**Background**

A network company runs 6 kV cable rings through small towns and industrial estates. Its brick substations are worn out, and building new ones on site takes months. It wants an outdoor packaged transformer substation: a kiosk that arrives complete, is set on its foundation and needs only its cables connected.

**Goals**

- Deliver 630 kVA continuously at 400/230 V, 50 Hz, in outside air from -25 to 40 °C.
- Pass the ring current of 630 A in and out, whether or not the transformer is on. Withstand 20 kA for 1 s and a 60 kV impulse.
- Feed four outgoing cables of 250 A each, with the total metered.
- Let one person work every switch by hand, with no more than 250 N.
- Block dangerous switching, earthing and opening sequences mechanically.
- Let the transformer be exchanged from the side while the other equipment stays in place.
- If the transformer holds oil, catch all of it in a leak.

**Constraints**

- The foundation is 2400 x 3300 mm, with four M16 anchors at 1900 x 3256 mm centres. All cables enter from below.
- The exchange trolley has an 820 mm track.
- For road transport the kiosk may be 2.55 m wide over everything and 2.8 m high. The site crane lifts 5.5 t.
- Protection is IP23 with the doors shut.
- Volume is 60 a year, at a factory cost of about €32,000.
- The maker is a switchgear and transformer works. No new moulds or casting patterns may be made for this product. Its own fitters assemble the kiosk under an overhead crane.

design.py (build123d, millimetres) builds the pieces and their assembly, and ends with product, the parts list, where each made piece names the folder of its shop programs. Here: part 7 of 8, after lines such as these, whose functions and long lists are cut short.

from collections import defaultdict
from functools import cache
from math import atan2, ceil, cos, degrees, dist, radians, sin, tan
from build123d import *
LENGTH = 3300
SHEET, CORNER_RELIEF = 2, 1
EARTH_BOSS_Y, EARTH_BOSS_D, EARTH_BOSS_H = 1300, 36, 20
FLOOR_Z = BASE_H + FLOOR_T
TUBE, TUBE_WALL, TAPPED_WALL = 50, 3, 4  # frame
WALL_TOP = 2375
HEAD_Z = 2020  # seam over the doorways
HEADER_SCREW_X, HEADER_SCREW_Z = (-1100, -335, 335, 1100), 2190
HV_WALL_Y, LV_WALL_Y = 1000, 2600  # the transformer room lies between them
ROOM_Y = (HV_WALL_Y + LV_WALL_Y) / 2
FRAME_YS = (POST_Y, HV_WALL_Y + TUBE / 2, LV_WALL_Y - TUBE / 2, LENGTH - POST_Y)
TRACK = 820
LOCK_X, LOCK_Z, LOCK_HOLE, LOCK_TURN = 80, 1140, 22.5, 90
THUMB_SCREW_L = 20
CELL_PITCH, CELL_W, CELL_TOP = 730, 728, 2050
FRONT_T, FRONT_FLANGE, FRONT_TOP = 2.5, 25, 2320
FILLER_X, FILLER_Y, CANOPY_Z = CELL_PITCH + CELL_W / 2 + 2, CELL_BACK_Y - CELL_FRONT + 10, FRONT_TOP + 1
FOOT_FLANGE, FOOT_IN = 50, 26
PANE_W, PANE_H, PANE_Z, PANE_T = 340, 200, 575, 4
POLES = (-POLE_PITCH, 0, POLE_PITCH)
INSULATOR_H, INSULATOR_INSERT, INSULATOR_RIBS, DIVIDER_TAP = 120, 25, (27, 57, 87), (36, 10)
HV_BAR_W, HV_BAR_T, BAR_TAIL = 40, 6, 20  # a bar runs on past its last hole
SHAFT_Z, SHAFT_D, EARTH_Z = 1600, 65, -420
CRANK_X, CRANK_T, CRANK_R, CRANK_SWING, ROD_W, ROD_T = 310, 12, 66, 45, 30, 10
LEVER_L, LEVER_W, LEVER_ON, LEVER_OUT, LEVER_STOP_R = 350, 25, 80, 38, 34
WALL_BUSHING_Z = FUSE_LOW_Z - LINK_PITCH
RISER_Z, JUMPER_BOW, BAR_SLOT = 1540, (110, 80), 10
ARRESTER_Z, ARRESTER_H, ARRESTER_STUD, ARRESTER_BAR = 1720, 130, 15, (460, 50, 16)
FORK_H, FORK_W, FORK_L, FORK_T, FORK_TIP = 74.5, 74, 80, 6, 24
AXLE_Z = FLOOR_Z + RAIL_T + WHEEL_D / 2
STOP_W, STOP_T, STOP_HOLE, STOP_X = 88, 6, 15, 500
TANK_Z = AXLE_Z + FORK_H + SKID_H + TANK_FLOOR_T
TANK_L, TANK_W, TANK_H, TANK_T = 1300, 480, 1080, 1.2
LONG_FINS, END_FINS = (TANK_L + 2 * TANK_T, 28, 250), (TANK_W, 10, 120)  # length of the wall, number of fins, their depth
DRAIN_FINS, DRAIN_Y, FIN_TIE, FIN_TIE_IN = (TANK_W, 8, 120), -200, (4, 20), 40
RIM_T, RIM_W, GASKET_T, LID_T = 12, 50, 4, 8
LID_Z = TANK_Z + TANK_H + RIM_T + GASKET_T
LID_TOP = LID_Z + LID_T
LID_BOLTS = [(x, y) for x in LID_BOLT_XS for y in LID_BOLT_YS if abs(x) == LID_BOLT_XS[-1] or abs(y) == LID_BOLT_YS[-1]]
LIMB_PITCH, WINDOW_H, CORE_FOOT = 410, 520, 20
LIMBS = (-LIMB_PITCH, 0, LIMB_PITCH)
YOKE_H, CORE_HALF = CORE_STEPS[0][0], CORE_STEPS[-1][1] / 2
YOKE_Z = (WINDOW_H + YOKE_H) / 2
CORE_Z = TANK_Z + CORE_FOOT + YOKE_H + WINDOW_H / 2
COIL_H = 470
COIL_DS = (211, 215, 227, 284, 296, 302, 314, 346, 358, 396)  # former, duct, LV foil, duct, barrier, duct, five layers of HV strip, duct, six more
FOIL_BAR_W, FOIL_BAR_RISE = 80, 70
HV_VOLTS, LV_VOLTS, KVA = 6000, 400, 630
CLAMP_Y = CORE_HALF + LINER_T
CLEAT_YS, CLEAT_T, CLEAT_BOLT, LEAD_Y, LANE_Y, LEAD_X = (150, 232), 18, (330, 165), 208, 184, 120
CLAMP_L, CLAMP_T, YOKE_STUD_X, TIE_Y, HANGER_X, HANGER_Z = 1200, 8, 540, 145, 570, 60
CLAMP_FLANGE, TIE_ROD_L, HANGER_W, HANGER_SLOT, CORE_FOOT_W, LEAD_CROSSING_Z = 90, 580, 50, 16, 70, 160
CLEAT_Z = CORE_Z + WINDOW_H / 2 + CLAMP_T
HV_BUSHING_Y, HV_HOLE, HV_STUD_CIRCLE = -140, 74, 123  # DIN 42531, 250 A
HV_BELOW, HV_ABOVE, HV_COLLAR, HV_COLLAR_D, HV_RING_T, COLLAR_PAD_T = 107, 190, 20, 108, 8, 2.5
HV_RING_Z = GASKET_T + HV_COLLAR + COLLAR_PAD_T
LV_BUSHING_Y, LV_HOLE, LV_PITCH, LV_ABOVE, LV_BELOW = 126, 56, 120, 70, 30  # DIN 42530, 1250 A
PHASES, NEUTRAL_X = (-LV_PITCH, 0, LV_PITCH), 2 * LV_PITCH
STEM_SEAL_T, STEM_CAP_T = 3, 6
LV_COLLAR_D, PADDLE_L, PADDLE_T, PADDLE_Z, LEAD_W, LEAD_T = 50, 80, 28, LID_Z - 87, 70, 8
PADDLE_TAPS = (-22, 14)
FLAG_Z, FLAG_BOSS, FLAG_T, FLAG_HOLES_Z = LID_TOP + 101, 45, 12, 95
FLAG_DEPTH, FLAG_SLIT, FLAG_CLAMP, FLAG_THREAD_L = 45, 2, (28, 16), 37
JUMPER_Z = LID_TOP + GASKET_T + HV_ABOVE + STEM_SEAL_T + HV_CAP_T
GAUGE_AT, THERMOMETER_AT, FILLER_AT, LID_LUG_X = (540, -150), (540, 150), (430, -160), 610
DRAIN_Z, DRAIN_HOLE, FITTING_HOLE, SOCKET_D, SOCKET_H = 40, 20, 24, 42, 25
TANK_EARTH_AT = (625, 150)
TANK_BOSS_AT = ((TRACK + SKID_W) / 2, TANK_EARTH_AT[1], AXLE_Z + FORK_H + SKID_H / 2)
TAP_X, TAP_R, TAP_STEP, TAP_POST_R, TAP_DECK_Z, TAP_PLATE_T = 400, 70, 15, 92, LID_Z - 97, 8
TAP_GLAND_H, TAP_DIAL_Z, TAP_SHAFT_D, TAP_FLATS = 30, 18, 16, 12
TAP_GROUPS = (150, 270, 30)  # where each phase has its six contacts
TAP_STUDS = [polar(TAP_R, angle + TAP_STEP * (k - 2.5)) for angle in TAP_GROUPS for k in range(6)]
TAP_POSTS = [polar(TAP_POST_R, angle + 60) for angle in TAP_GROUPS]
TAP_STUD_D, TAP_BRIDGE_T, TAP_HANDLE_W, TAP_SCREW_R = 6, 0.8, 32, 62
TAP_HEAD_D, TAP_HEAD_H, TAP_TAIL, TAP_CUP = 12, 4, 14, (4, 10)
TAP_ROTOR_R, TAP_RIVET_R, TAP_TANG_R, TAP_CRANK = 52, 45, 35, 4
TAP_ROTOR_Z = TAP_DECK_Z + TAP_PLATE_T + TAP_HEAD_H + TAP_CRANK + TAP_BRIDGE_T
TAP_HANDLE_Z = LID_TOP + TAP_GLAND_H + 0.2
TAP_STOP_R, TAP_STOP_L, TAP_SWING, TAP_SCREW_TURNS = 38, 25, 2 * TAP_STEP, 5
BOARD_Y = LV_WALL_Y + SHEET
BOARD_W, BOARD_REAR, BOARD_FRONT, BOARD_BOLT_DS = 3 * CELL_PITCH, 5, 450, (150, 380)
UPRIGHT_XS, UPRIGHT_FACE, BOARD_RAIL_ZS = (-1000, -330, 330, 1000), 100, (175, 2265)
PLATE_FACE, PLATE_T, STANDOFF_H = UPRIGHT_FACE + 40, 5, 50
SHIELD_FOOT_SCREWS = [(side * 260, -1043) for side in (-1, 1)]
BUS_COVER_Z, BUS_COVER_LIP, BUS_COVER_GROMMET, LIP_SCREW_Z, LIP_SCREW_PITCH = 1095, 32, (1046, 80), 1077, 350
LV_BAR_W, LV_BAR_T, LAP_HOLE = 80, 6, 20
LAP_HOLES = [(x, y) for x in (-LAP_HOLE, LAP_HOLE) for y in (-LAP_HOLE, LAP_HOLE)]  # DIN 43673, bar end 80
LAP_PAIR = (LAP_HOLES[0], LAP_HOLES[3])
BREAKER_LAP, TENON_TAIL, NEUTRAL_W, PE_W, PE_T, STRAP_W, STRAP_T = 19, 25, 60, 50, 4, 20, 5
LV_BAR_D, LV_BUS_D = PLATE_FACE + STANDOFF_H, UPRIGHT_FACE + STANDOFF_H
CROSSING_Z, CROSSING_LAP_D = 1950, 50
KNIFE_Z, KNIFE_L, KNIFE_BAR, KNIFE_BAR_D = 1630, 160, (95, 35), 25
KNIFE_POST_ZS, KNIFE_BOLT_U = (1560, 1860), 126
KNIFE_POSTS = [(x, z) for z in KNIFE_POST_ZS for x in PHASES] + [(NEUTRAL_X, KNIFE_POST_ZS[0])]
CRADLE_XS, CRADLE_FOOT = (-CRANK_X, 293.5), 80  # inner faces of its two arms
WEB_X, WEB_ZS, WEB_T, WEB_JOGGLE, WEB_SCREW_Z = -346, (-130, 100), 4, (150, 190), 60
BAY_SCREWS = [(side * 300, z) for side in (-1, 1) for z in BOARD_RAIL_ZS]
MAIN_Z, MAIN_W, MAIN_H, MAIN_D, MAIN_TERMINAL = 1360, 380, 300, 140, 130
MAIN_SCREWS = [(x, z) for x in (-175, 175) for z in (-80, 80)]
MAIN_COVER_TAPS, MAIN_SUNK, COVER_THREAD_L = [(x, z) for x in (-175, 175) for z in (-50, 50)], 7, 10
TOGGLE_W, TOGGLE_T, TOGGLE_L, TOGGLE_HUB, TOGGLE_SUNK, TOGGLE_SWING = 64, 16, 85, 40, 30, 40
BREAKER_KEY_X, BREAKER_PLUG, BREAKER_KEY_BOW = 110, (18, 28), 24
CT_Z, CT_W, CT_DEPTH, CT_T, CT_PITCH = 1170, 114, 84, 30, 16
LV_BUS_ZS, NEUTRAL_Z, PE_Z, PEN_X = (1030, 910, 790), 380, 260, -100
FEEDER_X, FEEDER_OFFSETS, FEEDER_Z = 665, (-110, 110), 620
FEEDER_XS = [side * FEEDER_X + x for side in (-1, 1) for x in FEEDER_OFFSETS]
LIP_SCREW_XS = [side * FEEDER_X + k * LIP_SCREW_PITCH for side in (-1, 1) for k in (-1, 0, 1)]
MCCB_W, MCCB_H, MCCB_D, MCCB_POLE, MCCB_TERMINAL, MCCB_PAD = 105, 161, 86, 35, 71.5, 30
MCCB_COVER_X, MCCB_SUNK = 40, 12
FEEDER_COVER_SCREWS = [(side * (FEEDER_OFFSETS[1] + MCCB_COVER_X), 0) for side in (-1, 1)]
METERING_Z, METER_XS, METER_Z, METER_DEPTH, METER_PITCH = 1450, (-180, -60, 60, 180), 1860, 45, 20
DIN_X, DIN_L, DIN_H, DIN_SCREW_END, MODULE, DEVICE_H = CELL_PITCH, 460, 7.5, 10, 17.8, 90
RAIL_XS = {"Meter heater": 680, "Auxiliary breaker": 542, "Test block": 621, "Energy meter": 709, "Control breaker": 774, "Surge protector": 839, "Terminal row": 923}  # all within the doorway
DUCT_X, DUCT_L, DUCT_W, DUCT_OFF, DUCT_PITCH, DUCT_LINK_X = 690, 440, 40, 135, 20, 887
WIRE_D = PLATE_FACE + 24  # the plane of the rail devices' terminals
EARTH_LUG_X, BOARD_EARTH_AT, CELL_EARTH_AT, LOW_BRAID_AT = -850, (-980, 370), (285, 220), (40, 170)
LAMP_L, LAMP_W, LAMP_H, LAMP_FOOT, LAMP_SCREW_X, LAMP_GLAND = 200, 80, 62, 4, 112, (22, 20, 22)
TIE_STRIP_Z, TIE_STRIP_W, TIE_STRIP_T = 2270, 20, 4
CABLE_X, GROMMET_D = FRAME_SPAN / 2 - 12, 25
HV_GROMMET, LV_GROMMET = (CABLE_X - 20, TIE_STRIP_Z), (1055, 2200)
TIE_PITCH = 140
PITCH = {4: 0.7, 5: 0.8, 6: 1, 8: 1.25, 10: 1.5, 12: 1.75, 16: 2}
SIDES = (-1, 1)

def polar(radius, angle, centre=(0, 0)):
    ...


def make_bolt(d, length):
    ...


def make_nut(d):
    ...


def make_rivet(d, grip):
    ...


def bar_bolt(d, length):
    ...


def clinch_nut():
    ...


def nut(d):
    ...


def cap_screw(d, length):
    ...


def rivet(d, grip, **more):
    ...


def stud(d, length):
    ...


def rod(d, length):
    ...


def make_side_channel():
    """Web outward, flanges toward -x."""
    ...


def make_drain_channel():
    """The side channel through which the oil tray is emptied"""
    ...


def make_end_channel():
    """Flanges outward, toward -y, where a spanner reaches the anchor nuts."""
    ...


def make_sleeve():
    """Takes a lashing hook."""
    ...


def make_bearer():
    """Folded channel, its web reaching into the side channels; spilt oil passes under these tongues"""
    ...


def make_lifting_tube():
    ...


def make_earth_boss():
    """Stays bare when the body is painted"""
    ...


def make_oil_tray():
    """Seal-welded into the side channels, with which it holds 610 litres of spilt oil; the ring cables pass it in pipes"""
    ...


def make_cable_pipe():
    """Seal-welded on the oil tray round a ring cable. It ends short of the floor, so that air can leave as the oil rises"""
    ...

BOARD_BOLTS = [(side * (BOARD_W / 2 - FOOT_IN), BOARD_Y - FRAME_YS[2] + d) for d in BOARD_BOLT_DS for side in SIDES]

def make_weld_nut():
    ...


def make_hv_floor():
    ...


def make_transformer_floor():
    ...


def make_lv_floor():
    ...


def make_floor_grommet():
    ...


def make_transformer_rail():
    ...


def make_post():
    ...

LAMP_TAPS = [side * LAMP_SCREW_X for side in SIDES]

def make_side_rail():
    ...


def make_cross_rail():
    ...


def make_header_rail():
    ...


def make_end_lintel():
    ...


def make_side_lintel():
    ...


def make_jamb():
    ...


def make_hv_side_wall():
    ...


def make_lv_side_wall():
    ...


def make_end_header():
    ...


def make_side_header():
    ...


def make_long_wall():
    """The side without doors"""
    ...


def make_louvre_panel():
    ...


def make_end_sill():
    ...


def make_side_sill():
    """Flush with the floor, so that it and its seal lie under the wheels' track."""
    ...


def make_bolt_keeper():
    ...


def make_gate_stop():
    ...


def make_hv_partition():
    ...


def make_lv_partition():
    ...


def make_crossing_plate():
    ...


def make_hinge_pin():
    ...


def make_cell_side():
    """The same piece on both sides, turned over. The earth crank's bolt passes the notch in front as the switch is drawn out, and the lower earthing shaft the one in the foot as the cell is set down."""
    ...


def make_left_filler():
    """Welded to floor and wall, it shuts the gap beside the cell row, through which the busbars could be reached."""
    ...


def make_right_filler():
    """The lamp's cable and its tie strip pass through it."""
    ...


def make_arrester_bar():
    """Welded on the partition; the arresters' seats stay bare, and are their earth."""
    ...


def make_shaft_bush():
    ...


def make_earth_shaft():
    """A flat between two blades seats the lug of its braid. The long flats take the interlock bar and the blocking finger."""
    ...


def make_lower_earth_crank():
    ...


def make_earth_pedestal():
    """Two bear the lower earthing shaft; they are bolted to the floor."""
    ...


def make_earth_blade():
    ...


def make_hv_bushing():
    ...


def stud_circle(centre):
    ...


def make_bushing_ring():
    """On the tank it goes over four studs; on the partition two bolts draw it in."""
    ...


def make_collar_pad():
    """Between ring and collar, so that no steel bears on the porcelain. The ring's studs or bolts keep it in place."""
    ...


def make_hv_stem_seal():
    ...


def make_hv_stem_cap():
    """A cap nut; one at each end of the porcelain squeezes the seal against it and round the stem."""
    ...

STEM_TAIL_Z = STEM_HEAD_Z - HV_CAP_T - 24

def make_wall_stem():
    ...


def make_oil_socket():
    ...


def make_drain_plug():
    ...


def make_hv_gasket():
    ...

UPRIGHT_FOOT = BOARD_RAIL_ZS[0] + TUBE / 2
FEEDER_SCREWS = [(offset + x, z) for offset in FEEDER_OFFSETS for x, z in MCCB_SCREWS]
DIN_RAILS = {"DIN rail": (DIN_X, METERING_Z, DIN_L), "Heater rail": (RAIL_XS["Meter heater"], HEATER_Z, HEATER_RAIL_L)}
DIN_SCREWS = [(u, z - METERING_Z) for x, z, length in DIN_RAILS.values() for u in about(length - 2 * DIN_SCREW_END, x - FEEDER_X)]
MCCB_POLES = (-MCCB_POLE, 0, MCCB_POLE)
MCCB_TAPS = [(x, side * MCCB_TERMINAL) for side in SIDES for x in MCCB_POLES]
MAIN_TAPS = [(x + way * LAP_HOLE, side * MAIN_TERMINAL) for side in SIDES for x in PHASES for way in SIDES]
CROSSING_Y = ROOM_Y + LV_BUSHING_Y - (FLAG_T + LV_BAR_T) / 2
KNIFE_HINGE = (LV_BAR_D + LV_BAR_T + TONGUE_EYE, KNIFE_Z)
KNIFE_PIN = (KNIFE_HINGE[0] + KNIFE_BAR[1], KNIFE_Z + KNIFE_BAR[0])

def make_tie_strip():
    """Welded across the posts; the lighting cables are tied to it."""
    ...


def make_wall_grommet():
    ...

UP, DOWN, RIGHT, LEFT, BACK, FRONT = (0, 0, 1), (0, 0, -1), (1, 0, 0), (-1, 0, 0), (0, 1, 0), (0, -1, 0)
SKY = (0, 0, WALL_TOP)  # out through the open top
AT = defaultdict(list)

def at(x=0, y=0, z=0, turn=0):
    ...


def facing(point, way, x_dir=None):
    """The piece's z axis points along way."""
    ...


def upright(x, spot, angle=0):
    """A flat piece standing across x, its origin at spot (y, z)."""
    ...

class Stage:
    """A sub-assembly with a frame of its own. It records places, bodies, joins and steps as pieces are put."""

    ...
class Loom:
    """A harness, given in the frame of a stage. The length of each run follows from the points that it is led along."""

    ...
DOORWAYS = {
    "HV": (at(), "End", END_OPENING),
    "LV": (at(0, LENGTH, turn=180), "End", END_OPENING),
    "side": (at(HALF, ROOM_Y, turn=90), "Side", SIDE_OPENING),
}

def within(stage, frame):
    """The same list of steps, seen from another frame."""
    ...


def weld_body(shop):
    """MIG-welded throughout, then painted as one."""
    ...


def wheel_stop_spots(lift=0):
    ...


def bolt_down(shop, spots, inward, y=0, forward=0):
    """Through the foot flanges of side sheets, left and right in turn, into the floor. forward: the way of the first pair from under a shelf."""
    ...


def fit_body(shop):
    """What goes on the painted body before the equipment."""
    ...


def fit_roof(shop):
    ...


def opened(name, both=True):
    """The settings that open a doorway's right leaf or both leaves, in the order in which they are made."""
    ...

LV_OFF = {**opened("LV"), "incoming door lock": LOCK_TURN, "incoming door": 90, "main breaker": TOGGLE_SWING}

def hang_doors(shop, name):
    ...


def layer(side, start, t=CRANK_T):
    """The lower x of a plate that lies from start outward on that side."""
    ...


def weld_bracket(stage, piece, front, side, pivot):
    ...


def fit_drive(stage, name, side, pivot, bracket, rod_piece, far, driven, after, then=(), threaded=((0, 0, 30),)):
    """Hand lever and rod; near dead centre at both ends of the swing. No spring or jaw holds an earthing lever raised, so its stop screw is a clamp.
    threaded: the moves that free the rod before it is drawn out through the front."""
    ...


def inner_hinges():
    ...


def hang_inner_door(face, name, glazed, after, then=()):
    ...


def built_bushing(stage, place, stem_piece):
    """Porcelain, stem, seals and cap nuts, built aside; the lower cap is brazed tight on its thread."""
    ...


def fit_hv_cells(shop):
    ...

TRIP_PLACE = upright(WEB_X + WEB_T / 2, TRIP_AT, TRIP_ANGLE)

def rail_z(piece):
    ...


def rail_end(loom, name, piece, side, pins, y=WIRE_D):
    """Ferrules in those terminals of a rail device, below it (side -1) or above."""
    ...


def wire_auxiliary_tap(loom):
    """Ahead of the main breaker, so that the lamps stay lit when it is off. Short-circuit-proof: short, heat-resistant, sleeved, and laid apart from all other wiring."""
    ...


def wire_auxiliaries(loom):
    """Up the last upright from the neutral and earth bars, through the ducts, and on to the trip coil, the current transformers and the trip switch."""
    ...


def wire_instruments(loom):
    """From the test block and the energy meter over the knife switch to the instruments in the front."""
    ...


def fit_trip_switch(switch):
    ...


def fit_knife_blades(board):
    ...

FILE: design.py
def fit_lv_board(shop):
    board, middle = shop.aside("LV board", at(y=BOARD_Y)), (FRONT_TOP + FLOOR_Z) / 2
    first = board.put("Board side", at(BOARD_W / 2, 0, middle))
    rails = board.put("Board rail", [at(0, UPRIGHT_FACE - TUBE / 2, z) for z in BOARD_RAIL_ZS], LEFT, weld=first)
    facings = board.put("Front rail", [at(0, BOARD_FRONT - FRONT_T - TUBE / 2, z) for z in BOARD_RAIL_ZS], LEFT, weld=first)
    board.put("Board side", at(-BOARD_W / 2, 0, middle) * Rot(Y=180), LEFT, weld=rails + facings)
    posts = board.put("Board upright", [at(x, UPRIGHT_FACE - TUBE / 2, UPRIGHT_FOOT) for x in UPRIGHT_XS], BACK, weld=rails * 4)
    cover = board.put("Bus cover", at(z=BUS_COVER_Z), BACK, weld=posts)
    board.put("Shield bracket", [at(side * (UPRIGHT_XS[2] - TUBE / 2), PLATE_FACE + MAIN_D, MAIN_Z + z) * Rot(Y=90 - 90 * side) for side, (_, z) in zip(SIDES, SHIELD_FOOT_SCREWS)], BACK, weld=posts[1:3])
    plate = board.put("Incoming plate", at(0, PLATE_FACE, MAIN_Z), BACK, weld=posts[1:3])
    board.put("Cradle bracket", [upright(layer(side, abs(x) - ROD_T - 0.5, ROD_T), KNIFE_HINGE) for side, x in zip(SIDES, CRADLE_XS)], BACK, weld=plate)
    board.put("Feeder plate", [at(side * FEEDER_X, PLATE_FACE, FEEDER_Z) for side in SIDES], BACK, weld=posts)
    plate = board.put("Metering plate", at(FEEDER_X, PLATE_FACE, METERING_Z), BACK, weld=posts[2:])

    board.fasten(clinch_nut(), [(x, PLATE_FACE + MCCB_D - SHEET, LIP_SCREW_Z) for x in LIP_SCREW_XS], FRONT, 10, [(0, 0, -40), (0, 300, 0)], press=cover)
    board.put("Wall grommet", at(*BUS_COVER_GROMMET, BUS_COVER_Z - SHEET / 2), [(0, 0, 20), (0, 400, 0)], snap=cover)
    bus_face, bar_face, bar_middle = LV_BUS_D + LV_BAR_T, LV_BAR_D + LV_BAR_T, LV_BAR_D + LV_BAR_T / 2
    seats = [(x, z) for z in LV_BUS_ZS for x in UPRIGHT_XS] + [(x, NEUTRAL_Z) for x in UPRIGHT_XS[::3]]
    board.fasten("Standoff", [(x, UPRIGHT_FACE, z) for x, z in seats], BACK)
    board.bolt(10, 16, [(x, UPRIGHT_FACE - TUBE_WALL, z) for x, z in seats], FRONT, then=[(0, -TUBE, 0)])
    board.put("Outer LV bus", [at(0, LV_BUS_D, LV_BUS_ZS[0]), at(0, LV_BUS_D, LV_BUS_ZS[2]) * Rot(Y=180)], [(0, 40, -BUS_COVER_LIP), (0, 100, 0)])
    board.put("Middle LV bus", at(0, LV_BUS_D, LV_BUS_ZS[1]), BACK)
    board.put("Neutral bar", at(0, LV_BUS_D, NEUTRAL_Z), BACK)
    board.bolt(10, 20, [(x, bus_face, z) for x, z in seats], BACK)
    board.put("Earth bar", at(0, UPRIGHT_FACE, PE_Z), BACK)
    board.bolt(10, 20, [(x, UPRIGHT_FACE + PE_T, PE_Z) for x in UPRIGHT_XS[::3]], BACK, grip=TUBE_WALL + PE_T, nut_then=[(0, -TUBE, 0)])
    board.bolt(12, 30, [(EARTH_LUG_X, UPRIGHT_FACE + PE_T, PE_Z)], BACK, grip=PE_T)  # for the main earth lug alone; head and nut lie in the open
    board.put("PEN link", at(PEN_X, bus_face, NEUTRAL_Z), BACK)
    board.bolt(12, 25, [(PEN_X, bus_face + PE_T, NEUTRAL_Z)], BACK, grip=LV_BAR_T + PE_T)
    board.bolt(12, 25, [(PEN_X, UPRIGHT_FACE + 2 * PE_T, PE_Z)], BACK, grip=2 * PE_T)

    def on_plate(x, z, lift=0):
        return facing((x, PLATE_FACE + lift, z), BACK, LEFT)

    case, hub = board.put("Main breaker", on_plate(0, MAIN_Z), BACK), on_plate(0, MAIN_Z, MAIN_D - TOGGLE_SUNK)
    board.put("Main terminals", on_plate(0, MAIN_Z), BACK)
    board.together()
    toggle = board.put("Main toggle", hub, BACK, body="main breaker")
    board.together()
    board.put("Breaker key", on_plate(BREAKER_KEY_X, MAIN_Z, MAIN_D), BACK, body="main breaker lock")
    board.together()
    board.joint("main breaker lock", "hinge", "housing", (BREAKER_KEY_X, PLATE_FACE + MAIN_D - BREAKER_PLUG[1] / 2, MAIN_Z), BACK, (0, LOCK_TURN), holds_by="hand", after=LV_OFF)
    ends = (0, TOGGLE_SWING)
    board.joint("main breaker", "hinge", "housing", hub.position, LEFT, ends, [(end, *toggle, *case) for end in ends], holds_by=toggle + case)
    for x in FEEDER_XS:
        board.put("Feeder breaker", on_plate(x, FEEDER_Z), BACK)
        board.put("Feeder terminals", on_plate(x, FEEDER_Z), BACK)
        board.together()
    board.fasten(cap_screw(5, 80), [(side * FEEDER_X + x, PLATE_FACE + MCCB_D - MCCB_SUNK, FEEDER_Z + z) for side in SIDES for x, z in FEEDER_SCREWS[::4] + FEEDER_SCREWS[3::4]], BACK, 100)
    board.fasten(cap_screw(6, 140), [(x, PLATE_FACE + MAIN_D - MAIN_SUNK, MAIN_Z + z) for x, z in MAIN_SCREWS], BACK, 155)
    seats = KNIFE_POSTS
    board.fasten("Standoff", [(x, PLATE_FACE, z) for x, z in seats], BACK)
    board.bolt(10, 20, [(x, PLATE_FACE - PLATE_T, z) for x, z in seats], FRONT)
    for phase, x in zip("abc", PHASES):
        for piece, contact, post, z in (("Knife hinge bar", "Hinge tongue", KNIFE_POST_ZS[0], KNIFE_Z), ("Knife jaw bar", "Knife jaw", KNIFE_POST_ZS[1], KNIFE_Z + KNIFE_L)):
            unit = board.aside(f"{piece.lower()} {phase}")
            unit.put(contact, upright(x, (bar_face, z)), BACK, solder=unit.put(piece, at(x, bar_middle, post)))
            board.take(unit, BACK, 150)
    board.put("Neutral drop", at(NEUTRAL_X, bar_middle, KNIFE_POST_ZS[1]), BACK)
    board.bolt(10, 20, [(x, bar_face, z) for x, z in seats], BACK)
    for x, size in zip(PHASES, ("Short", "Middle", "Long")):
        unit = board.aside(f"{size.lower()} bus drop")
        unit.put(f"{size} bus drop", at(x, bar_middle, MAIN_Z - MAIN_TERMINAL))
        unit.put("Current transformer", at(x, bar_middle, CT_Z), UP, 120)
        unit.fasten(cap_screw(5, 45), [(x, bar_face + 45, CT_Z + CT_T / 2)], BACK)
        board.take(unit, BACK, 150)
    board.bolt(12, 25, [(x, bar_face, MAIN_Z + z) for x, z in MAIN_TAPS], BACK, kind=bar_bolt)
    laps = [(x + u, z + v) for x, z in zip(PHASES, LV_BUS_ZS) for u, v in LAP_PAIR] + [(NEUTRAL_X + side * LAP_HOLE, NEUTRAL_Z) for side in SIDES]
    board.bolt(12, 30, [(x, bus_face + LV_BAR_T, z) for x, z in laps], BACK, grip=2 * LV_BAR_T, kind=bar_bolt)
    for pole, size in zip(MCCB_POLES, ("Long", "Middle", "Short")):
        board.put(f"{size} feeder strap", [at(x + pole, PLATE_FACE + MCCB_PAD, FEEDER_Z + MCCB_TERMINAL) for x in FEEDER_XS], BACK)
    board.bolt(8, 25, [(x + pole, bus_face + STRAP_T, z) for pole, z in zip(MCCB_POLES, LV_BUS_ZS) for x in FEEDER_XS], BACK, grip=STRAP_T + LV_BAR_T, kind=bar_bolt)
    board.fasten(cap_screw(8, 16), [(x + u, PLATE_FACE + MCCB_PAD + STRAP_T, FEEDER_Z + v) for x in FEEDER_XS for u, v in MCCB_TAPS if v > 0], BACK)
    hats = {z: board.put(piece, on_plate(x, z), BACK) for piece, (x, z, _) in DIN_RAILS.items()}
    board.fasten(cap_screw(5, 8), [(FEEDER_X + x, PLATE_FACE + 1, METERING_Z + z) for x, z in DIN_SCREWS], BACK)
    for piece, x in RAIL_XS.items():
        board.put(piece, on_plate(x, rail_z(piece), DIN_H), BACK, snap=hats[rail_z(piece)])
    board.put("Wiring duct", [on_plate(DUCT_X, METERING_Z + side * DUCT_OFF) for side in SIDES], BACK, glue=plate)

    last = fit_knife_blades(board)
    wire_auxiliaries(Loom(board, "Auxiliaries", last))
    wire_auxiliary_tap(Loom(board, "Auxiliary tap", last))
    board.put("Feeder shield", [on_plate(side * FEEDER_X, FEEDER_Z, MCCB_D) for side in SIDES], BACK)
    board.fasten(cap_screw(5, 12), [(side * FEEDER_X + x, PLATE_FACE + MCCB_D + PANE_T, FEEDER_Z + z) for side in SIDES for x, z in FEEDER_COVER_SCREWS], BACK)
    board.bolt(6, 12, [(x, PLATE_FACE + MCCB_D + PANE_T, LIP_SCREW_Z) for x in LIP_SCREW_XS], BACK)
    board.put("Incoming shield", at(0, PLATE_FACE + MAIN_D, MAIN_Z), BACK, 150)
    board.fasten(cap_screw(5, 12), [(x, PLATE_FACE + MAIN_D + PANE_T, MAIN_Z + z) for x, z in MAIN_COVER_TAPS + SHIELD_FOOT_SCREWS], BACK)
    bays, pivot = {"first feeder": -CELL_PITCH, "incoming": 0, "second feeder": CELL_PITCH}, (BOARD_FRONT + LEVER_OUT, SHAFT_Z)
    for name, x in sorted(bays.items(), key=lambda bay: abs(bay[1])):
        panel, face = board.aside(name + " front"), at(x, BOARD_FRONT, turn=180)
        skin = panel.put("Feeder front" if x else "Incoming front", face * at(z=FLOOR_Z))
        panel.put("Hinge pin", [face * at(*spot) for spot in inner_hinges()], BACK, weld=skin)
        if not x:
            stops = weld_bracket(panel, "Lever bracket", skin, -1, pivot)
            panel.put("Board web", at(WEB_X, 0, SHAFT_Z), FRONT, weld=skin)
            fit_trip_switch(within(panel, TRIP_PLACE))
            panel.put("Knife guard", at(), FRONT, glue=skin)  # polyurethane glazing adhesive
        board.take(panel, BACK, BOARD_FRONT)
        board.bolt(6, 12, [(x + u, BOARD_FRONT, z) for u, z in BAY_SCREWS], BACK)
        if not x:
            board.bolt(6, 12, [(UPRIGHT_XS[1] - TUBE / 2 - WEB_T, UPRIGHT_FACE - TUBE / 2, SHAFT_Z + side * WEB_SCREW_Z) for side in SIDES], LEFT)
            for piece, xs in (("Ammeter", METER_XS[:3]), ("Voltmeter", METER_XS[3:])):
                meter = board.put(piece, [facing((u, BOARD_FRONT, METER_Z), BACK, LEFT) for u in xs], BACK, snap=skin)
            wire_instruments(Loom(board, "Instruments", meter[0]))  # while the bays on both sides are still open
    fit_drive(board, "knife", -1, pivot, stops, "Knife rod", KNIFE_PIN, "knife cradle", opened("LV", False))
    for name, x in bays.items():
        hang_inner_door(within(board, at(x, BOARD_FRONT, turn=180)), name + " door", False, opened("LV", x >= 0), [] if x else [(-130, 0, 0)])
    shop.take(board, UP, WALL_TOP)
    loom = Loom(board, "LV board earth", bolt_down(shop, BOARD_BOLTS, 34, FRAME_YS[2], 100))
    x, d = BOARD_EARTH_AT
    loom.lug("bar", (EARTH_LUG_X, UPRIGHT_FACE + PE_T, PE_Z), LEFT, BACK)
    loom.lug("base", (x, d, FLOOR_Z + EARTH_BOSS_H), FRONT, UP)
    loom.run("bar", (x, UPRIGHT_FACE + 16, PE_Z), (x, d - 110, FLOOR_Z + EARTH_BOSS_H + 12), "base", bend=60, dressed=True)
    loom.wire("PE", "120 mm2 green-yellow", 0, "bar.1", "base.1")


def weld_tank(unit):
    floor = unit.put("Tank floor", at(z=TANK_Z))
    skids = unit.put("Skid", [at(side * TRACK / 2, 0, AXLE_Z + FORK_H) for side in SIDES], DOWN, weld=floor)
    axles = [(side * TRACK / 2, way * TRACK / 2, AXLE_Z) for side in SIDES for way in SIDES]
    forks = unit.put("Wheel fork", [at(*axle) for axle in axles], DOWN, weld=skids)
    unit.fasten("Earth boss", [TANK_BOSS_AT], RIGHT, weld=skids[1:])
    walls = unit.put("Long tank wall", [at(0, side * TANK_W / 2, TANK_Z, 90 - 90 * side) for side in SIDES], weld=floor)
    tips = (TANK_W + FIN_TIE[0]) / 2 + LONG_FINS[2]
    unit.put("Fin tie", [at(0, side * tips, TANK_Z + z) for side in SIDES for z in (FIN_TIE_IN, TANK_H - FIN_TIE_IN)], RIGHT, TANK_L, weld=walls)
    ends = [unit.put(piece, at(side * TANK_L / 2, 0, TANK_Z, -90 * side), (side, 0, 0), weld=floor + walls)[0] for side, piece in zip(SIDES, ("End tank wall", "Drain tank wall"))]
    unit.put("Tank rim", at(z=TANK_Z + TANK_H), weld=walls + ends)
    unit.fasten("Oil socket", [(TANK_L / 2 + TANK_T, DRAIN_Y, TANK_Z + DRAIN_Z)], RIGHT, weld=ends[1:])
    unit.fasten("Drain valve", [(TANK_L / 2 + TANK_T + SOCKET_H, DRAIN_Y, TANK_Z + DRAIN_Z)], RIGHT)
    unit.bolt(12, 16, [Vector(TANK_BOSS_AT) + Vector(EARTH_BOSS_H, 0)], RIGHT)
    unit.put("Wheel", [facing(axle, BACK) for axle in axles], DOWN, rests=["Transformer rail-1", "Transformer rail-2"] * 2)
    unit.fasten("Wheel axle", axles, BACK, 80, weld=forks)


CLEATS = {-1: "Lead cleat", 1: "Tapping cleat"}
TAP_FREED = {"tap screw": 360 * TAP_SCREW_TURNS}


def stack_core(core):
    """The clamps press each yoke; the tie rods draw the clamps onto the coils."""
    def clamp_yoke(level):
        for side in SIDES:
            way = UP if level > 0 else (0, side, 0)
            liner = core.put("Yoke liner", facing((0, side * CORE_HALF, level * YOKE_Z), (0, side, 0)), way, YOKE_H)
            core.put("Yoke clamp", at(0, side * CLAMP_Y, level * YOKE_Z, 90 - 90 * side) * Rot(Y=90 - 90 * level), way, YOKE_H + 10, glue=liner)
        core.bolt(16, 220, [(side * YOKE_STUD_X, CLAMP_Y + CLAMP_T, level * YOKE_Z) for side in SIDES], BACK, grip=2 * (CLAMP_Y + CLAMP_T))

    low = core.put("Yoke", at(z=-YOKE_Z) * Rot(Y=180))
    limbs = core.put("Outer limb", [at(side * LIMB_PITCH, turn=90 - 90 * side) for side in SIDES], glue=low) + core.put("Middle limb", at(), glue=low)
    clamp_yoke(-1)
    core.put("Core foot", [at(side * TRACK / 2, 0, TANK_Z - CORE_Z) for side in SIDES], DOWN, glue=low)
    rings = core.put("End ring", [at(x, 0, -WINDOW_H / 2) for x in LIMBS], UP, 800)
    coils, starts, finishes, over = [], [], [], COIL_H + FOIL_BAR_RISE + 10
    for phase, x, ring in zip("ABC", LIMBS, rings):  # wound on each other with resin-dotted paper, and wedged on the limb
        winding = core.aside(f"winding {phase}", at(x))
        former = winding.put("Coil former", at(), glue=[ring])
        strip = winding.put("Inner duct strip", at(), UP, over, glue=former)
        starts += winding.put("Start bar", at(), BACK)
        coils += winding.put("LV coil", at(), UP, over, glue=strip, weld=starts[-1:])
        finishes += winding.put("Finish bar", at(), BACK, weld=coils[-1:])
        strip = winding.put("Outer duct strip", at(), UP, over, glue=coils[-1:])
        barrier = winding.put("Coil barrier", at(), UP, over, glue=strip)
        winding.put("HV duct strip", at(), UP, over, glue=barrier)
        layers = winding.put("HV coil", at(), UP, over, glue=[ring])
        winding.put("Layer duct strip", at(), UP, over, glue=layers)
        core.take(winding, UP, 800)
    core.put("End ring", [at(x, 0, WINDOW_H / 2) * Rot(Y=180) for x in LIMBS], UP, 300, glue=coils)
    core.put("Yoke", at(z=YOKE_Z), UP, 200, glue=limbs)
    clamp_yoke(1)
    ties = [(side * LIMB_PITCH / 2, way * TIE_Y) for side in SIDES for way in SIDES]
    core.fasten(rod(16, TIE_ROD_L), [(*tie, TIE_ROD_L / 2) for tie in ties], UP, 600)
    for level in SIDES:
        core.fasten(nut(16), [(*tie, level * (WINDOW_H / 2 + CLAMP_T)) for tie in ties], (0, 0, level))
    outer, inner = (LV_BUSHING_Y + side * (PADDLE_T + LEAD_T) / 2 for side in (1, -1))
    core.put("Star lead", at(0, inner, COIL_H / 2), weld=starts)
    core.put("Outer lead", [at(side * LIMB_PITCH, outer, COIL_H / 2, 90 - 90 * side) for side in SIDES], weld=finishes[::2])
    core.put("Middle lead", at(0, outer, COIL_H / 2), weld=finishes[1:2])
    for way, piece in CLEATS.items():
        core.put(piece, at(z=CLEAT_Z - CORE_Z, turn=90 - 90 * way), UP, 250)
    core.bolt(8, 25, [(side * CLEAT_BOLT[0], way * CLEAT_BOLT[1], CLEAT_Z + CLEAT_T - CORE_Z) for side in SIDES for way in SIDES], UP)

def fit_tap_switch(tap, plate):
    gland = tap.put("Tap gland", at(z=LID_TOP), weld=plate)
    dial = tap.put("Tap dial", at(z=LID_TOP + TAP_DIAL_Z), weld=gland)
    tap.put("Tap post", [at(*spot, TAP_DECK_Z + TAP_PLATE_T) for spot in TAP_POSTS], DOWN, weld=plate)
    rotor = tap.aside("tap switch", body="tap switch")
    rotor.put("Tap rotor", at(z=TAP_ROTOR_Z))
    rotor.put("Tap bridge", [at(z=TAP_ROTOR_Z, turn=angle) for angle in TAP_GROUPS], DOWN)
    rotor.fasten(rivet(4, TAP_PLATE_T + TAP_BRIDGE_T), [(*polar(TAP_RIVET_R, angle), TAP_ROTOR_Z + TAP_PLATE_T) for angle in TAP_GROUPS], UP)
    rotor.put("Tap shaft", at(z=TAP_DECK_Z), glue=["Tap rotor-1"])
    rotor.put("Tap seal", at(z=LID_TOP + TAP_GLAND_H / 2))
    tap.take(rotor, DOWN, 160)
    deck = tap.aside("tap deck")
    deck.fasten("Tap contact", [(*spot, TAP_DECK_Z + TAP_PLATE_T) for spot in TAP_STUDS], UP, press=deck.put("Tap deck", at(z=TAP_DECK_Z)))
    tap.take(deck, DOWN)
    tap.bolt(8, 20, [(*spot, TAP_DECK_Z) for spot in TAP_POSTS], DOWN)
    handle, top, ends = tap.aside("tap handle", body="tap switch"), TAP_HANDLE_Z + TAP_PLATE_T, (-TAP_SWING, TAP_SWING)
    pin = handle.fasten("Stop pin", [(TAP_STOP_R, 0, top)], DOWN, weld=handle.put("Tap handle", at(z=TAP_HANDLE_Z)))
    tap.take(handle)
    tap.bolt(8, 12, [(0, 0, top)], UP, body="tap switch")
    screw = tap.fasten("Thumb screw", [(TAP_SCREW_R, 0, top)], UP, body="tap screw")
    tap.joint("tap switch", "hinge", "housing", (0, 0, LID_TOP + 5), UP, ends, [(end, *pin, *dial) for end in ends], holds_by=screw + dial, after=TAP_FREED)
    tap.joint("tap screw", "screw", "tap switch", (TAP_SCREW_R, 0, top), UP, (0, 360 * (THUMB_SCREW_L / PITCH[6] + 1)), [(0, *screw, "Tap handle-1")], pitch=PITCH[6], comes_out=True)


def dress_lid(lid):
    plate = lid.put("Tank lid", at(z=LID_Z))
    lid.put("Lid lug", [at(side * LID_LUG_X, 0, LID_TOP) for side in SIDES], weld=plate)
    lid.put("Lid hanger", [facing((side * HANGER_X, way * (CLAMP_Y + CLAMP_T), CORE_Z + YOKE_Z + HANGER_Z), (0, way, 0), UP) for side in SIDES for way in SIDES], DOWN, weld=plate)
    fittings = {"Oil gauge": GAUGE_AT, "Thermometer": THERMOMETER_AT, "Relief valve": FILLER_AT}
    lid.put("Oil socket", [at(*spot, LID_TOP) for spot in fittings.values()], weld=plate)
    studs = [spot for x in POLES for spot in stud_circle((x, HV_BUSHING_Y))]
    lid.fasten(stud(10, 50), [(*spot, LID_TOP) for spot in studs], UP, weld=plate)
    fit_tap_switch(within(lid, at(TAP_X)), plate)
    for piece, spot in fittings.items():
        lid.put(piece, at(*spot, LID_TOP + SOCKET_H), UP, 150)
    lid.put("HV gasket", [at(x, HV_BUSHING_Y, LID_TOP) for x in POLES])
    for x in POLES:
        lid.take(built_bushing(lid, at(x, HV_BUSHING_Y, LID_TOP + GASKET_T), "HV stem"), UP, 200)
    lid.put("Collar pad", [at(x, HV_BUSHING_Y, LID_TOP + GASKET_T + HV_COLLAR) for x in POLES], UP, 250)
    lid.put("Bushing ring", [at(x, HV_BUSHING_Y, LID_TOP + HV_RING_Z) for x in POLES], UP, 250)
    lid.fasten(nut(10), [(*spot, LID_TOP + HV_RING_Z + HV_RING_T) for spot in studs], UP)

    def row(z):
        return [at(x, LV_BUSHING_Y, z) for x in (*PHASES, NEUTRAL_X)]

    top = LID_TOP + GASKET_T + LV_ABOVE
    lid.put("LV gasket", row(LID_TOP))
    lid.put("LV bushing", row(LID_TOP))
    lid.put("LV gasket", row(LID_Z - GASKET_T - 1), DOWN)
    lid.put("LV bushing foot", row(LID_Z - GASKET_T), DOWN)
    lid.put("LV stem", row(LID_TOP), DOWN, 200)
    lid.put("LV stem seal", row(top))
    lid.put("LV stem cap", row(top + STEM_SEAL_T))
    lid.put("Stem nut", row(top + STEM_SEAL_T + STEM_CAP_T))
    lid.put("LV flag", row(FLAG_Z))
    lid.bolt(10, 45, [(x + FLAG_CLAMP[0], LV_BUSHING_Y + FLAG_DEPTH / 2, FLAG_Z + FLAG_CLAMP[1]) for x in (*PHASES, NEUTRAL_X)], BACK)


def coil_end(loom, name, k, side, way, count=1):
    """Leads that leave coil k toward a cleat's hole on that side, in front (way -1) or behind. Gives their route up through it."""
    x, y, z = LIMBS[k] + side * LEAD_X, way * ((COIL_DS[-1] / 2) ** 2 - LEAD_X**2) ** 0.5, CORE_Z + 90
    end = loom.end(name, f"HV coil-{k + 1}", "weld", (x, y, z), (0, way, 1.2), UP, {n: (x, y, z + 6 * (2 * n - count - 1)) for n in range(1, count + 1)})
    return end, (x, way * LEAD_Y, CORE_Z + 160), loom.hold((x, way * LEAD_Y, CLEAT_Z + CLEAT_T / 2), UP, by=CLEATS[way] + "-1")


def wire_windings(active, after):
    """Paper-covered leads: the delta and line leads in front of the coils, the tappings behind them."""
    lying, tail_z, phase_amps = CLEAT_Z + CLEAT_T + 10, LID_TOP + GASKET_T + STEM_TAIL_Z + 10, round(KVA * 1000 / 3 / HV_VOLTS)
    loom = Loom(active, "HV delta", after)
    for k, (phase, x) in enumerate(zip("ABC", POLES)):
        for name, coil, side in ((phase + " start", k, -1), ("ABC"[k - 1] + " finish", (k - 1) % 3, 1)):
            foot = LIMBS[coil] + side * LEAD_X
            lean = (-1, 1, 1)[k] * -side  # two leads are brazed to each stem, one from each side
            tail = loom.end(name + " stem", f"HV stem-{k + 1}", "solder", (*polar(6, 45 * lean - 90, (x, HV_BUSHING_Y)), tail_z), (lean, -1, 0))
            corner = (x + lean * (LEAD_Y + HV_BUSHING_Y), -LEAD_Y, tail_z)
            way = [(foot, -LEAD_Y, lying + 40), (corner[0], -LEAD_Y, tail_z - 60)]
            if (k, side) == (0, -1):  # the two longest lie along the cleat
                tie = loom.hold((-LIMB_PITCH, -LANE_Y, lying - 6), RIGHT, by="tape", on="Lead cleat-1")
                way = [way[0], (foot + 60, -LANE_Y, lying + 10), tie, (40 - LIMB_PITCH, -LANE_Y, lying - 6), way[1]]
            if (k, side) == (0, 1):
                ties = [loom.hold((u, -LANE_Y, lying - 6), LEFT, by="tape", on="Lead cleat-1") for u in (LIMB_PITCH, LIMB_PITCH / 2 + 45, 0)]
                way = [way[0], (foot - 60, -LANE_Y, lying + 10), *ties, (corner[0], -LANE_Y + 10, lying), (corner[0], -LANE_Y + 10, tail_z - 100), way[1]]
            loom.run(*coil_end(loom, name, coil, side, -1), *way, corner, tail, dressed=True)
            loom.wire(phase, "16 mm2 brown", phase_amps, f"{name}.1", f"{tail}.1")
    for k, (phase, angle) in enumerate(zip("ABC", TAP_GROUPS)):
        loom, z = Loom(active, f"Tappings {phase}", after), TAP_DECK_Z - TAP_TAIL
        pins = {n: (TAP_X + x, y, z) for n, (x, y) in enumerate(TAP_STUDS[6 * k:6 * k + 6], 1)}
        x, y = polar(TAP_R, angle, (TAP_X, 0))
        end = loom.end("switch", f"Tap contact-{6 * k + 3 + (x > TAP_X)}", "solder", (x, y, z), Vector(0, LANE_Y - y, -30).normalized(), (*polar(1, angle + 90), 0), pins)
        ties = [loom.hold((u, LANE_Y, lying), RIGHT, by="tape", on="Tapping cleat-1") for u in (-LEAD_X, 0)] if k == 0 else []
        way = [(LIMBS[k] + LEAD_X, LEAD_Y, lying + 60), *ties, (x, LANE_Y, lying + (0 if ties else 100)), (x, LANE_Y, z - 30)]
        loom.run(*coil_end(loom, "coil", k, 1, 1, len(pins)), *way, end, bend=40, dressed=True, cover="brown tape")
        for n in pins:
            loom.wire(f"{phase} tap {n}", "10 mm2 brown", phase_amps * (n in (3, 4)), f"coil.{n}", f"switch.{n}")
    loom, top = Loom(active, "Core earth", after), CORE_Z + YOKE_Z + YOKE_H / 2
    y, z = -CLAMP_Y - 2 * CLAMP_T, CORE_Z + YOKE_Z + HANGER_Z
    loom.end("core", "Yoke-2", "weld", (-LIMB_PITCH, 0, top), UP)
    loom.lug("clamp", (-HANGER_X, y, z), RIGHT, FRONT)
    loom.run("core", (-LIMB_PITCH, 0, top + 40), (-LIMB_PITCH - 40, y - 10, top + 40), (-HANGER_X + 80, y - 6, z), "clamp", dressed=True)
    loom.wire("PE", "16 mm2 green-yellow", 0, "core.1", "clamp.1")


def fit_transformer(shop):
    unit = shop.aside("transformer", at(y=ROOM_Y))
    weld_tank(unit)
    active = unit.aside("active part")
    stack_core(within(active, at(z=CORE_Z)))
    lid = active.aside("lid")
    dress_lid(lid)
    active.take(lid, UP, 250)
    for way in SIDES:
        active.bolt(12, 20, [(side * HANGER_X, way * (CLAMP_Y + 2 * CLAMP_T), CORE_Z + YOKE_Z + HANGER_Z) for side in SIDES], (0, way, 0))
    for way, xs in zip(SIDES, ([NEUTRAL_X], PHASES)):
        bolts = active.bolt(12, 35, [(x, LV_BUSHING_Y + way * (PADDLE_T / 2 + LEAD_T), PADDLE_Z + tap) for x in xs for tap in PADDLE_TAPS], (0, way, 0), kind=bar_bolt)
    wire_windings(active, bolts[-1])
    unit.put("Gasket stop", at(z=LID_Z - GASKET_T))
    unit.put("Lid gasket", at(z=LID_Z - GASKET_T))
    unit.take(active, UP, TANK_H + 50)
    unit.bolt(10, 25, [(*spot, LID_TOP) for spot in LID_BOLTS], UP)
    shop.take(unit, UP, WALL_TOP)
    for k, side in enumerate(SIDES):
        away = [(side * 450, 0, 0), SKY]
        shop.put("Wheel clamp", [at(*spot, turn=180 * (side < 0)) for spot in wheel_stop_spots()[k::2]], away)
        bolts = shop.bolt(12, 25, wheel_stop_spots(STOP_T)[k::2], UP, then=away)
    loom, (x, y), z = Loom(unit, "Tank earth", bolts[-1]), TANK_EARTH_AT, FLOOR_Z + EARTH_BOSS_H
    boss = Vector(TANK_BOSS_AT) + Vector(EARTH_BOSS_H, 0)
    loom.run(loom.lug("tank", boss, DOWN, RIGHT), (boss.X + 8, y, z + 8), loom.lug("floor", (x, y, z), LEFT, UP), bend=40, dressed=True)
    loom.wire("PE", "70 mm2 green-yellow", 0, "tank.1", "floor.1")


def connect(shop):
    """The bars between the three rooms."""
    bar_y = HV_WALL_Y + INSULATOR_H
    shop.fasten("Post insulator", [(x, HV_WALL_Y, RISER_Z) for x in POLES], BACK, 70)
    for x in POLES:
        shop.bolt(10, 20, [(x, HV_WALL_Y - SHEET, RISER_Z)], FRONT, then=[(-60 if x > 0 else 60, 0, 0), (0, -45, 0), SKY])
    shop.put("Riser bar", [facing((x, bar_y, WALL_BUSHING_Z), BACK, UP) for x in POLES], [(0, 40, 0), SKY])
    shop.fasten(nut(12), [(x, bar_y + HV_BAR_T, WALL_BUSHING_Z) for x in POLES], BACK)
    shop.put("HV jumper", [at(x, bar_y + HV_BAR_T, RISER_Z) for x in POLES])
    shop.bolt(10, 30, [(x, bar_y + 2 * HV_BAR_T, RISER_Z) for x in POLES], BACK, then=[(60, 0, 0)])
    shop.fasten(nut(12), [(x, ROOM_Y + HV_BUSHING_Y, JUMPER_Z + HV_BAR_T) for x in POLES], UP)
    seat = HV_WALL_Y + ARRESTER_BAR[2]
    shop.fasten("Surge arrester", [(x, seat, ARRESTER_Z) for x in POLES], BACK, 60, [SKY])
    for phase, x, terminal in zip("ABC", POLES, shop.bolt(10, 16, [(x, seat + ARRESTER_H, ARRESTER_Z) for x in POLES], BACK, then=[SKY])):
        loom = Loom(shop, f"Arrester lead {phase}", terminal)
        loom.lug("arrester", (x, seat + ARRESTER_H, ARRESTER_Z), (1, 0, -1), BACK)
        loom.lug("riser", (x, bar_y + 2 * HV_BAR_T, RISER_Z), (1, 0, 1), BACK)
        loom.run("arrester", (x + 45, seat + ARRESTER_H + 4, ARRESTER_Z - 45), (x + 45, bar_y + 16, RISER_Z + 45), "riser", bend=30, dressed=True)
        loom.wire(phase, "16 mm2 black", 0, "arrester.1", "riser.1")
    xs, z = (*PHASES, NEUTRAL_X), FLAG_Z + FLAG_HOLES_Z
    shop.put("Crossing bar", [at(x, CROSSING_Y, z) for x in xs], [(0, -160, 0), SKY])
    shop.bolt(12, 25, [(x + u, CROSSING_Y - LV_BAR_T / 2, z + v) for x in xs for u, v in LAP_HOLES], FRONT, kind=bar_bolt)
    shop.bolt(12, 30, [(x + u, BOARD_Y + CROSSING_LAP_D + v, CROSSING_Z + LV_BAR_T) for x in xs for u, v in LAP_PAIR], UP, 2 * LV_BAR_T, [(0, 200, 0), SKY], [(0, 90, 0), (500, 0, 0), SKY], bar_bolt)


def fit_lighting(shop):
    """A lamp over each doorway."""
    glands, (rise, out_of, long) = {}, LAMP_GLAND
    for name, (frame, kind, _) in DOORWAYS.items():
        face, z = within(shop, frame), HEADER_SCREW_Z if kind == "End" else HEAD_Z + TUBE / 2
        lamp = face.put("Room lamp", facing((0, SHEET + TUBE, z), BACK, LEFT), [(0, 20, 0), SKY])
        screws = face.fasten(cap_screw(5, 10), [(x, SHEET + TUBE + LAMP_FOOT, z) for x in LAMP_TAPS], BACK, 45, [SKY])
        for side in SIDES:
            glands[name, side] = (*lamp, "screw", face.point(side * (LAMP_L / 2 + long), SHEET + TUBE + out_of, z + rise), face.way((side, 0, 0)))
    loom, z = Loom(shop, "Lighting", screws[-1]), HEADER_SCREW_Z + 8
    rail_end(loom, "X2", "Terminal row", 1, range(1, 5), BOARD_Y + WIRE_D)
    x, y = UPRIGHT_XS[-1] + TUBE / 2 + 8, BOARD_Y + UPRIGHT_FACE - 20
    riser = [loom.hold((x, y, height), UP, tie="Board upright-4") for height in (1860, 1980, 2100)]
    loom.run("X2", (RAIL_XS["Terminal row"], BOARD_Y + WIRE_D, 1600), (x + 10, BOARD_Y + WIRE_D, 1680), (x + 8, y, 1780), *riser, bend=40)

    def along_header(name, y):
        return [loom.hold((x, y, z), LEFT, stuck=name) for x in range(950, LAMP_L, -TIE_PITCH)]

    edge, inner = BOARD_W / 2 - FOOT_IN, SHEET + TUBE + 5
    over = [loom.hold((edge, BOARD_Y + d, FRONT_TOP + 5), BACK, stuck="Board side-1") for d in (240, 325, 410)]
    loom.run(riser[-1], (x + 2, y + 45, 2190), (x - 15, y + 50, FRONT_TOP + 25), (edge, y + 110, FRONT_TOP + 12), *over, (edge, LENGTH - 160, FRONT_TOP + 5), (edge - 5, LENGTH - inner - 25, z),
             *along_header("Header rail-2", LENGTH - inner), loom.end("LV lamp", *glands["LV", -1]), bend=30)

    def along_strip(*ys):
        return [loom.hold((CABLE_X + 2, y, TIE_STRIP_Z), FRONT, tie="Tie strip-1") for y in ys]

    ties, (x, top) = along_strip(2400, 2300, 2200), LV_GROMMET
    loom.run(riser[-1], (x, y - 5, top), (x, LV_WALL_Y - 50, top), (CABLE_X, LV_WALL_Y - 150, TIE_STRIP_Z), *ties, bend=35)
    loom.end("lamp in", *glands["side", 1])
    loom.end("lamp out", *glands["side", -1])
    x, y, low = loom.spots["lamp in"]
    loom.run(ties[-1], (x, 2120, TIE_STRIP_Z - 25), (x, y + 70, low), "lamp in", bend=30)
    x, y, _ = loom.spots["lamp out"]
    loom.run("lamp out", (x, y - 70, low), (CABLE_X, y - 160, TIE_STRIP_Z), *along_strip(*range(1430, 1100, -TIE_PITCH)), (HV_GROMMET[0], HV_WALL_Y + 40, TIE_STRIP_Z), (HV_GROMMET[0], HV_WALL_Y - 40, TIE_STRIP_Z),
             *along_strip(*range(870, FILLER_Y, -TIE_PITCH)), (HV_GROMMET[0], FILLER_Y + 40, TIE_STRIP_Z), (HV_GROMMET[0], inner + 45, TIE_STRIP_Z), (1020, inner + 5, z), *along_header("Header rail-1", inner), loom.end("HV lamp", *glands["HV", 1]), bend=30)
    for start, end, live, neutral in (("X2", "LV lamp", "1", "3"), ("X2", "lamp in", "2", "4"), ("lamp out", "HV lamp", "1", "2")):
        loom.cable(start, end, ("L1 control", live, "1", "brown", 0.2), ("N", neutral, "2", "blue", 0.2))


def assemble():
    shop = Stage("substation")
    weld_body(shop)
    fit_body(shop)
    fit_hv_cells(shop)
    fit_lv_board(shop)
    fit_transformer(shop)
    connect(shop)
    for name in DOORWAYS:
        hang_doors(shop, name)
    fit_lighting(shop)
    shop.put("Cell canopy", at(z=CANOPY_Z))
    shop.bolt(6, 12, [(x, TUBE + 2 * SHEET, WALL_TOP - TUBE / 2) for x in HEADER_SCREW_X], BACK, then=[SKY])
    fit_roof(shop)
    return shop.steps


if __name__ == "__main__":
    order = assemble()
    assembly = Compound(children=[
        AT["Side channel"][0] * make_side_channel(),  # Side channel-1
        *[place * make_end_channel() for place in AT["End channel"]],  # End channel
        AT["Oil tray"][0] * make_oil_tray(),  # Oil tray-1
        *[place * make_cable_pipe() for place in AT["Cable pipe"]],  # Cable pipe
        *[place * make_bearer() for place in AT["Bearer"]],  # Bearer
        AT["Drain channel"][0] * make_drain_channel(),  # Drain channel-1
        *[place * make_lifting_tube() for place in AT["Lifting tube"]],  # Lifting tube
        *[place * make_sleeve() for place in AT["Sleeve"]],  # Sleeve
        *[place * make_earth_boss() for place in AT["Earth boss"]],  # Earth boss
        *[place * make_oil_socket() for place in AT["Oil socket"]],  # Oil socket
        AT["Transformer floor"][0] * make_transformer_floor(),  # Transformer floor-1
        AT["HV floor"][0] * make_hv_floor(),  # HV floor-1
        *[place * make_weld_nut() for place in AT["Weld nut"]],  # Weld nut
        AT["LV floor"][0] * make_lv_floor(),  # LV floor-1
        *[place * make_transformer_rail() for place in AT["Transformer rail"]],  # Transformer rail
        *[place * make_post() for place in AT["Post"]],  # Post
        AT["HV partition"][0] * make_hv_partition(),  # HV partition-1
        AT["LV partition"][0] * make_lv_partition(),  # LV partition-1
        *[place * make_side_rail() for place in AT["Side rail"]],  # Side rail
        *[place * make_cross_rail() for place in AT["Cross rail"]],  # Cross rail
        AT["Arrester bar"][0] * make_arrester_bar(),  # Arrester bar-1
        AT["Left filler"][0] * make_left_filler(),  # Left filler-1
        AT["Right filler"][0] * make_right_filler(),  # Right filler-1
        AT["Tie strip"][0] * make_tie_strip(),  # Tie strip-1
        AT["Long wall"][0] * make_long_wall(),  # Long wall-1
        *[place * make_louvre_panel() for place in AT["Louvre panel"]],  # Louvre panel
        *[place * make_end_lintel() for place in AT["End lintel"]],  # End lintel
        *[place * make_header_rail() for place in AT["Header rail"]],  # Header rail
        *[place * make_end_sill() for place in AT["End sill"]],  # End sill
        *[place * make_jamb() for place in AT["Jamb"]],  # Jamb
        *[place * make_hinge_pin() for place in AT["Hinge pin"]],  # Hinge pin
        *[place * make_end_header() for place in AT["End header"]],  # End header
        AT["Side lintel"][0] * make_side_lintel(),  # Side lintel-1
        AT["Gate stop"][0] * make_gate_stop(),  # Gate stop-1
        *[place * make_bolt_keeper() for place in AT["Bolt keeper"]],  # Bolt keeper
        AT["Side sill"][0] * make_side_sill(),  # Side sill-1
        AT["HV side wall"][0] * make_hv_side_wall(),  # HV side wall-1
        AT["LV side wall"][0] * make_lv_side_wall(),  # LV side wall-1
        AT["Side header"][0] * make_side_header(),  # Side header-1
        *[place * make_bolt(6, 12) for place in AT["Bolt M6x12"]],  # Bolt M6x12
        *[place * make_wall_grommet() for place in AT["Wall grommet"]],  # Wall grommet
        AT["Drain plug"][0] * make_drain_plug(),  # Drain plug-1
        *[place * make_bolt(12, 16) for place in AT["Bolt M12x16"]],  # Bolt M12x16
        *[place * make_floor_grommet() for place in AT["Floor grommet"]],  # Floor grommet
        AT["Crossing plate"][0] * make_crossing_plate(),  # Crossing plate-1
        *[place * make_rivet(5, 8) for place in AT["Rivet 5x8"]],  # Rivet 5x8
        *[place * make_earth_pedestal() for place in AT["Earth pedestal"]],  # Earth pedestal
        *[place * make_shaft_bush() for place in AT["Shaft bush"]],  # Shaft bush
        *[place * make_earth_shaft() for place in AT["Earth shaft"]],  # Earth shaft
        *[place * make_earth_blade() for place in AT["Earth blade"]],  # Earth blade
        *[place * make_bolt(12, 20) for place in AT["Bolt M12x20"]],  # Bolt M12x20
        AT["Lower earth crank"][0] * make_lower_earth_crank(),  # Lower earth crank-1
        *[place * make_bolt(10, 16) for place in AT["Bolt M10x16"]],  # Bolt M10x16
        *[place * make_bolt(8, 16) for place in AT["Bolt M8x16"]],  # Bolt M8x16
        *[place * make_hv_gasket() for place in AT["HV gasket"]],  # HV gasket
        *[place * make_hv_bushing() for place in AT["HV bushing"]],  # HV bushing
        *[place * make_wall_stem() for place in AT["Wall stem"]],  # Wall stem
        *[place * make_hv_stem_cap() for place in AT["HV stem cap"]],  # HV stem cap
        *[place * make_hv_stem_seal() for place in AT["HV stem seal"]],  # HV stem seal
        *[place * make_collar_pad() for place in AT["Collar pad"]],  # Collar pad
        *[place * make_bushing_ring() for place in AT["Bushing ring"]],  # Bushing ring
        *[place * make_bolt(8, 40) for place in AT["Bolt M8x40"]],  # Bolt M8x40
        *[place * make_nut(12) for place in AT["Nut M12"]],  # Nut M12
        *[place * make_cell_side() for place in AT["Cell side"]],  # Cell side
